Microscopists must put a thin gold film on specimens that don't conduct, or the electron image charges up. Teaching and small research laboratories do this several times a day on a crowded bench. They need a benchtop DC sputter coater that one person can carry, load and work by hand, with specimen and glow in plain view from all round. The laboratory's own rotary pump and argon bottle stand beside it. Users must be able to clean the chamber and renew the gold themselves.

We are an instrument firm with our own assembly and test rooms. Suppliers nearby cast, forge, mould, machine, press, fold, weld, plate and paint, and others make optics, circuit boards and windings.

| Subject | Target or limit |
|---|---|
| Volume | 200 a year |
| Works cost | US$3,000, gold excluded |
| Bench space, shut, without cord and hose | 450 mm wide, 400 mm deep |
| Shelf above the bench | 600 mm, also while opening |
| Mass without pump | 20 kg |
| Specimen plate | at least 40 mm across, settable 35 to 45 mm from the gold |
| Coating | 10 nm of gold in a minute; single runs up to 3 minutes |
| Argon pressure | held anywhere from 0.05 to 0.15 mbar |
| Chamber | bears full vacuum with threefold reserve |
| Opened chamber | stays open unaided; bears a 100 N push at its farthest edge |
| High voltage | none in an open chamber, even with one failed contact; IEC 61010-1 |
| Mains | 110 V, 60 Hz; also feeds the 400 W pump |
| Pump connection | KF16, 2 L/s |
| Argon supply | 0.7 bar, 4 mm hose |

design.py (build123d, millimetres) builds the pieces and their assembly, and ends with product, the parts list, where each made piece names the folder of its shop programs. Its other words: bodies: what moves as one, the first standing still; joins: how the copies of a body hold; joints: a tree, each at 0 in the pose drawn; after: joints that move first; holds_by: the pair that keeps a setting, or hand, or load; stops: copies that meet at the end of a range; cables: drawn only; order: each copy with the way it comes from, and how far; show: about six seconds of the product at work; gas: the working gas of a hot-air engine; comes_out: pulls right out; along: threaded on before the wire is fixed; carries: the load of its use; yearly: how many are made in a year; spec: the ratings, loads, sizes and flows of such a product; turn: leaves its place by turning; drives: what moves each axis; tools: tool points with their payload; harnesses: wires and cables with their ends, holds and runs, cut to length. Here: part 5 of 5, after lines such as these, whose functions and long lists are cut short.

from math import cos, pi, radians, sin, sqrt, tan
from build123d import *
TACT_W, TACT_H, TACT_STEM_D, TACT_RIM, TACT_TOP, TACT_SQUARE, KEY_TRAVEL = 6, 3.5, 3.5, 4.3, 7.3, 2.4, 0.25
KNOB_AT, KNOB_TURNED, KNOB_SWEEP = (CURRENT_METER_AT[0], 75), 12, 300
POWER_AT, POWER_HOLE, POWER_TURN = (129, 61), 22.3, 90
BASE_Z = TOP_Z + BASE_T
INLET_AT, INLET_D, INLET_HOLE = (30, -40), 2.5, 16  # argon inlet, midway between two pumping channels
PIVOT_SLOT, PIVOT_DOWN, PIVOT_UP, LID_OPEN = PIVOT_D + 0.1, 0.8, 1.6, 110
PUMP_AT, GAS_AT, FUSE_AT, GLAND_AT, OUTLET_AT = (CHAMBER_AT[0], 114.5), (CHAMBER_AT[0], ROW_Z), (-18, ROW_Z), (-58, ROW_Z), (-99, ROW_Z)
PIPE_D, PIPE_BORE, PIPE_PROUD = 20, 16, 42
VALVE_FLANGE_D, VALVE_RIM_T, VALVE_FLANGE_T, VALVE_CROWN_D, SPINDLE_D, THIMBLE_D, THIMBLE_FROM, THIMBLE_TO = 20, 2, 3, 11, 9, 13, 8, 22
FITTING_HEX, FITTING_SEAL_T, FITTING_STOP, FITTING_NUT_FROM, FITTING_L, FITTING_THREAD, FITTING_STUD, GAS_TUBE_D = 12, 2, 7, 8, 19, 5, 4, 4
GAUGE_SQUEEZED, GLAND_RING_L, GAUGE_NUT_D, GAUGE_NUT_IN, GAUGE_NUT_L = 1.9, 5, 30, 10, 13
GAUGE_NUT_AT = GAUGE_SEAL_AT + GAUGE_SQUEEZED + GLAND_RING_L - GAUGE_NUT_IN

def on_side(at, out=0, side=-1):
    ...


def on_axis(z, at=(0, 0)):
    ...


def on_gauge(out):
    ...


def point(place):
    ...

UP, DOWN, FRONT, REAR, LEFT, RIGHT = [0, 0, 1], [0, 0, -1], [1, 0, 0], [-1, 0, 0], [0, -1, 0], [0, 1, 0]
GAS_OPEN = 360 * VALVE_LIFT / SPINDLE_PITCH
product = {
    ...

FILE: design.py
    "show": [
        {"move": {"power": -POWER_TURN, "level": KNOB_TURNED - KNOB_SWEEP / 2, "vent": 720}, "seconds": 0.6},
        {"move": {"lid.turn": LID_OPEN}, "seconds": 1.2},
        {"move": {"stage": -4320}, "seconds": 1.2},
        {"move": {"lid.turn": 0}, "seconds": 1.2},
        {"move": {"vent": 0, "power": 0}, "seconds": 0.5},
        {"move": {"vacuum pointer": 76, "5 min key": KEY_TRAVEL}, "seconds": 0.6},
        {"move": {"gas": 360, "vacuum pointer": 56, "5 min key": 0, "start key": KEY_TRAVEL}, "seconds": 0.6},
        {"move": {"start key": 0, "level": 80, "current pointer": 35}, "light": True, "seconds": 1},
    ],
    "spec": {
        "grams": 18400,  # the sum of the parts, without the pump
        "loads": [{"in": "Glass cylinder-1", "bar": -1}, {"joint": "lid.turn", "newtons": 100}, {"joint": "gas", "newton_metres": 0.4}, {"joint": "level", "newton_metres": 1}],
        "volts": 110, "watts": 150, "mbar": 0.02, "meets": ["Ar plasma"],
        "vacuum": ["Base plate-1", "Glass cylinder-1", "Lid-1", "Manifold body-1", "Pump tube-1", "Pump flange-1", "Gauge port-1", "Switch port-1"],
        "wetted": ["Valve body-1", "Valve spindle-1", "Valve needle-1", "Needle pin-1", "Gas tube-1"],
        "mates": [["Pump flange-1", "KF16 flange", point(on_side(PUMP_AT, PIPE_PROUD)), LEFT],
                  ["Gauge nut-1", "quick coupling 12.7", point(on_gauge(GAUGE_NUT_AT + GAUGE_NUT_L)), RIGHT],
                  ["Switch port-1", "G1/8"], ["Lid-1", "M14x1.25"]],
        "flows": [{"of": "argon", "bar": 0.7, "in": point(on_side(GAS_AT, THIMBLE_TO + FITTING_L - 2)), "out": point(on_side(PUMP_AT, PIPE_PROUD - 4)), "open": {"gas": GAS_OPEN}, "shut": {"gas": 0}},
                  {"of": "argon", "in": point(on_axis(BASE_Z + INLET_D, INLET_AT)), "out": point(on_side(PUMP_AT, PIPE_PROUD - 4))}],
    },
}
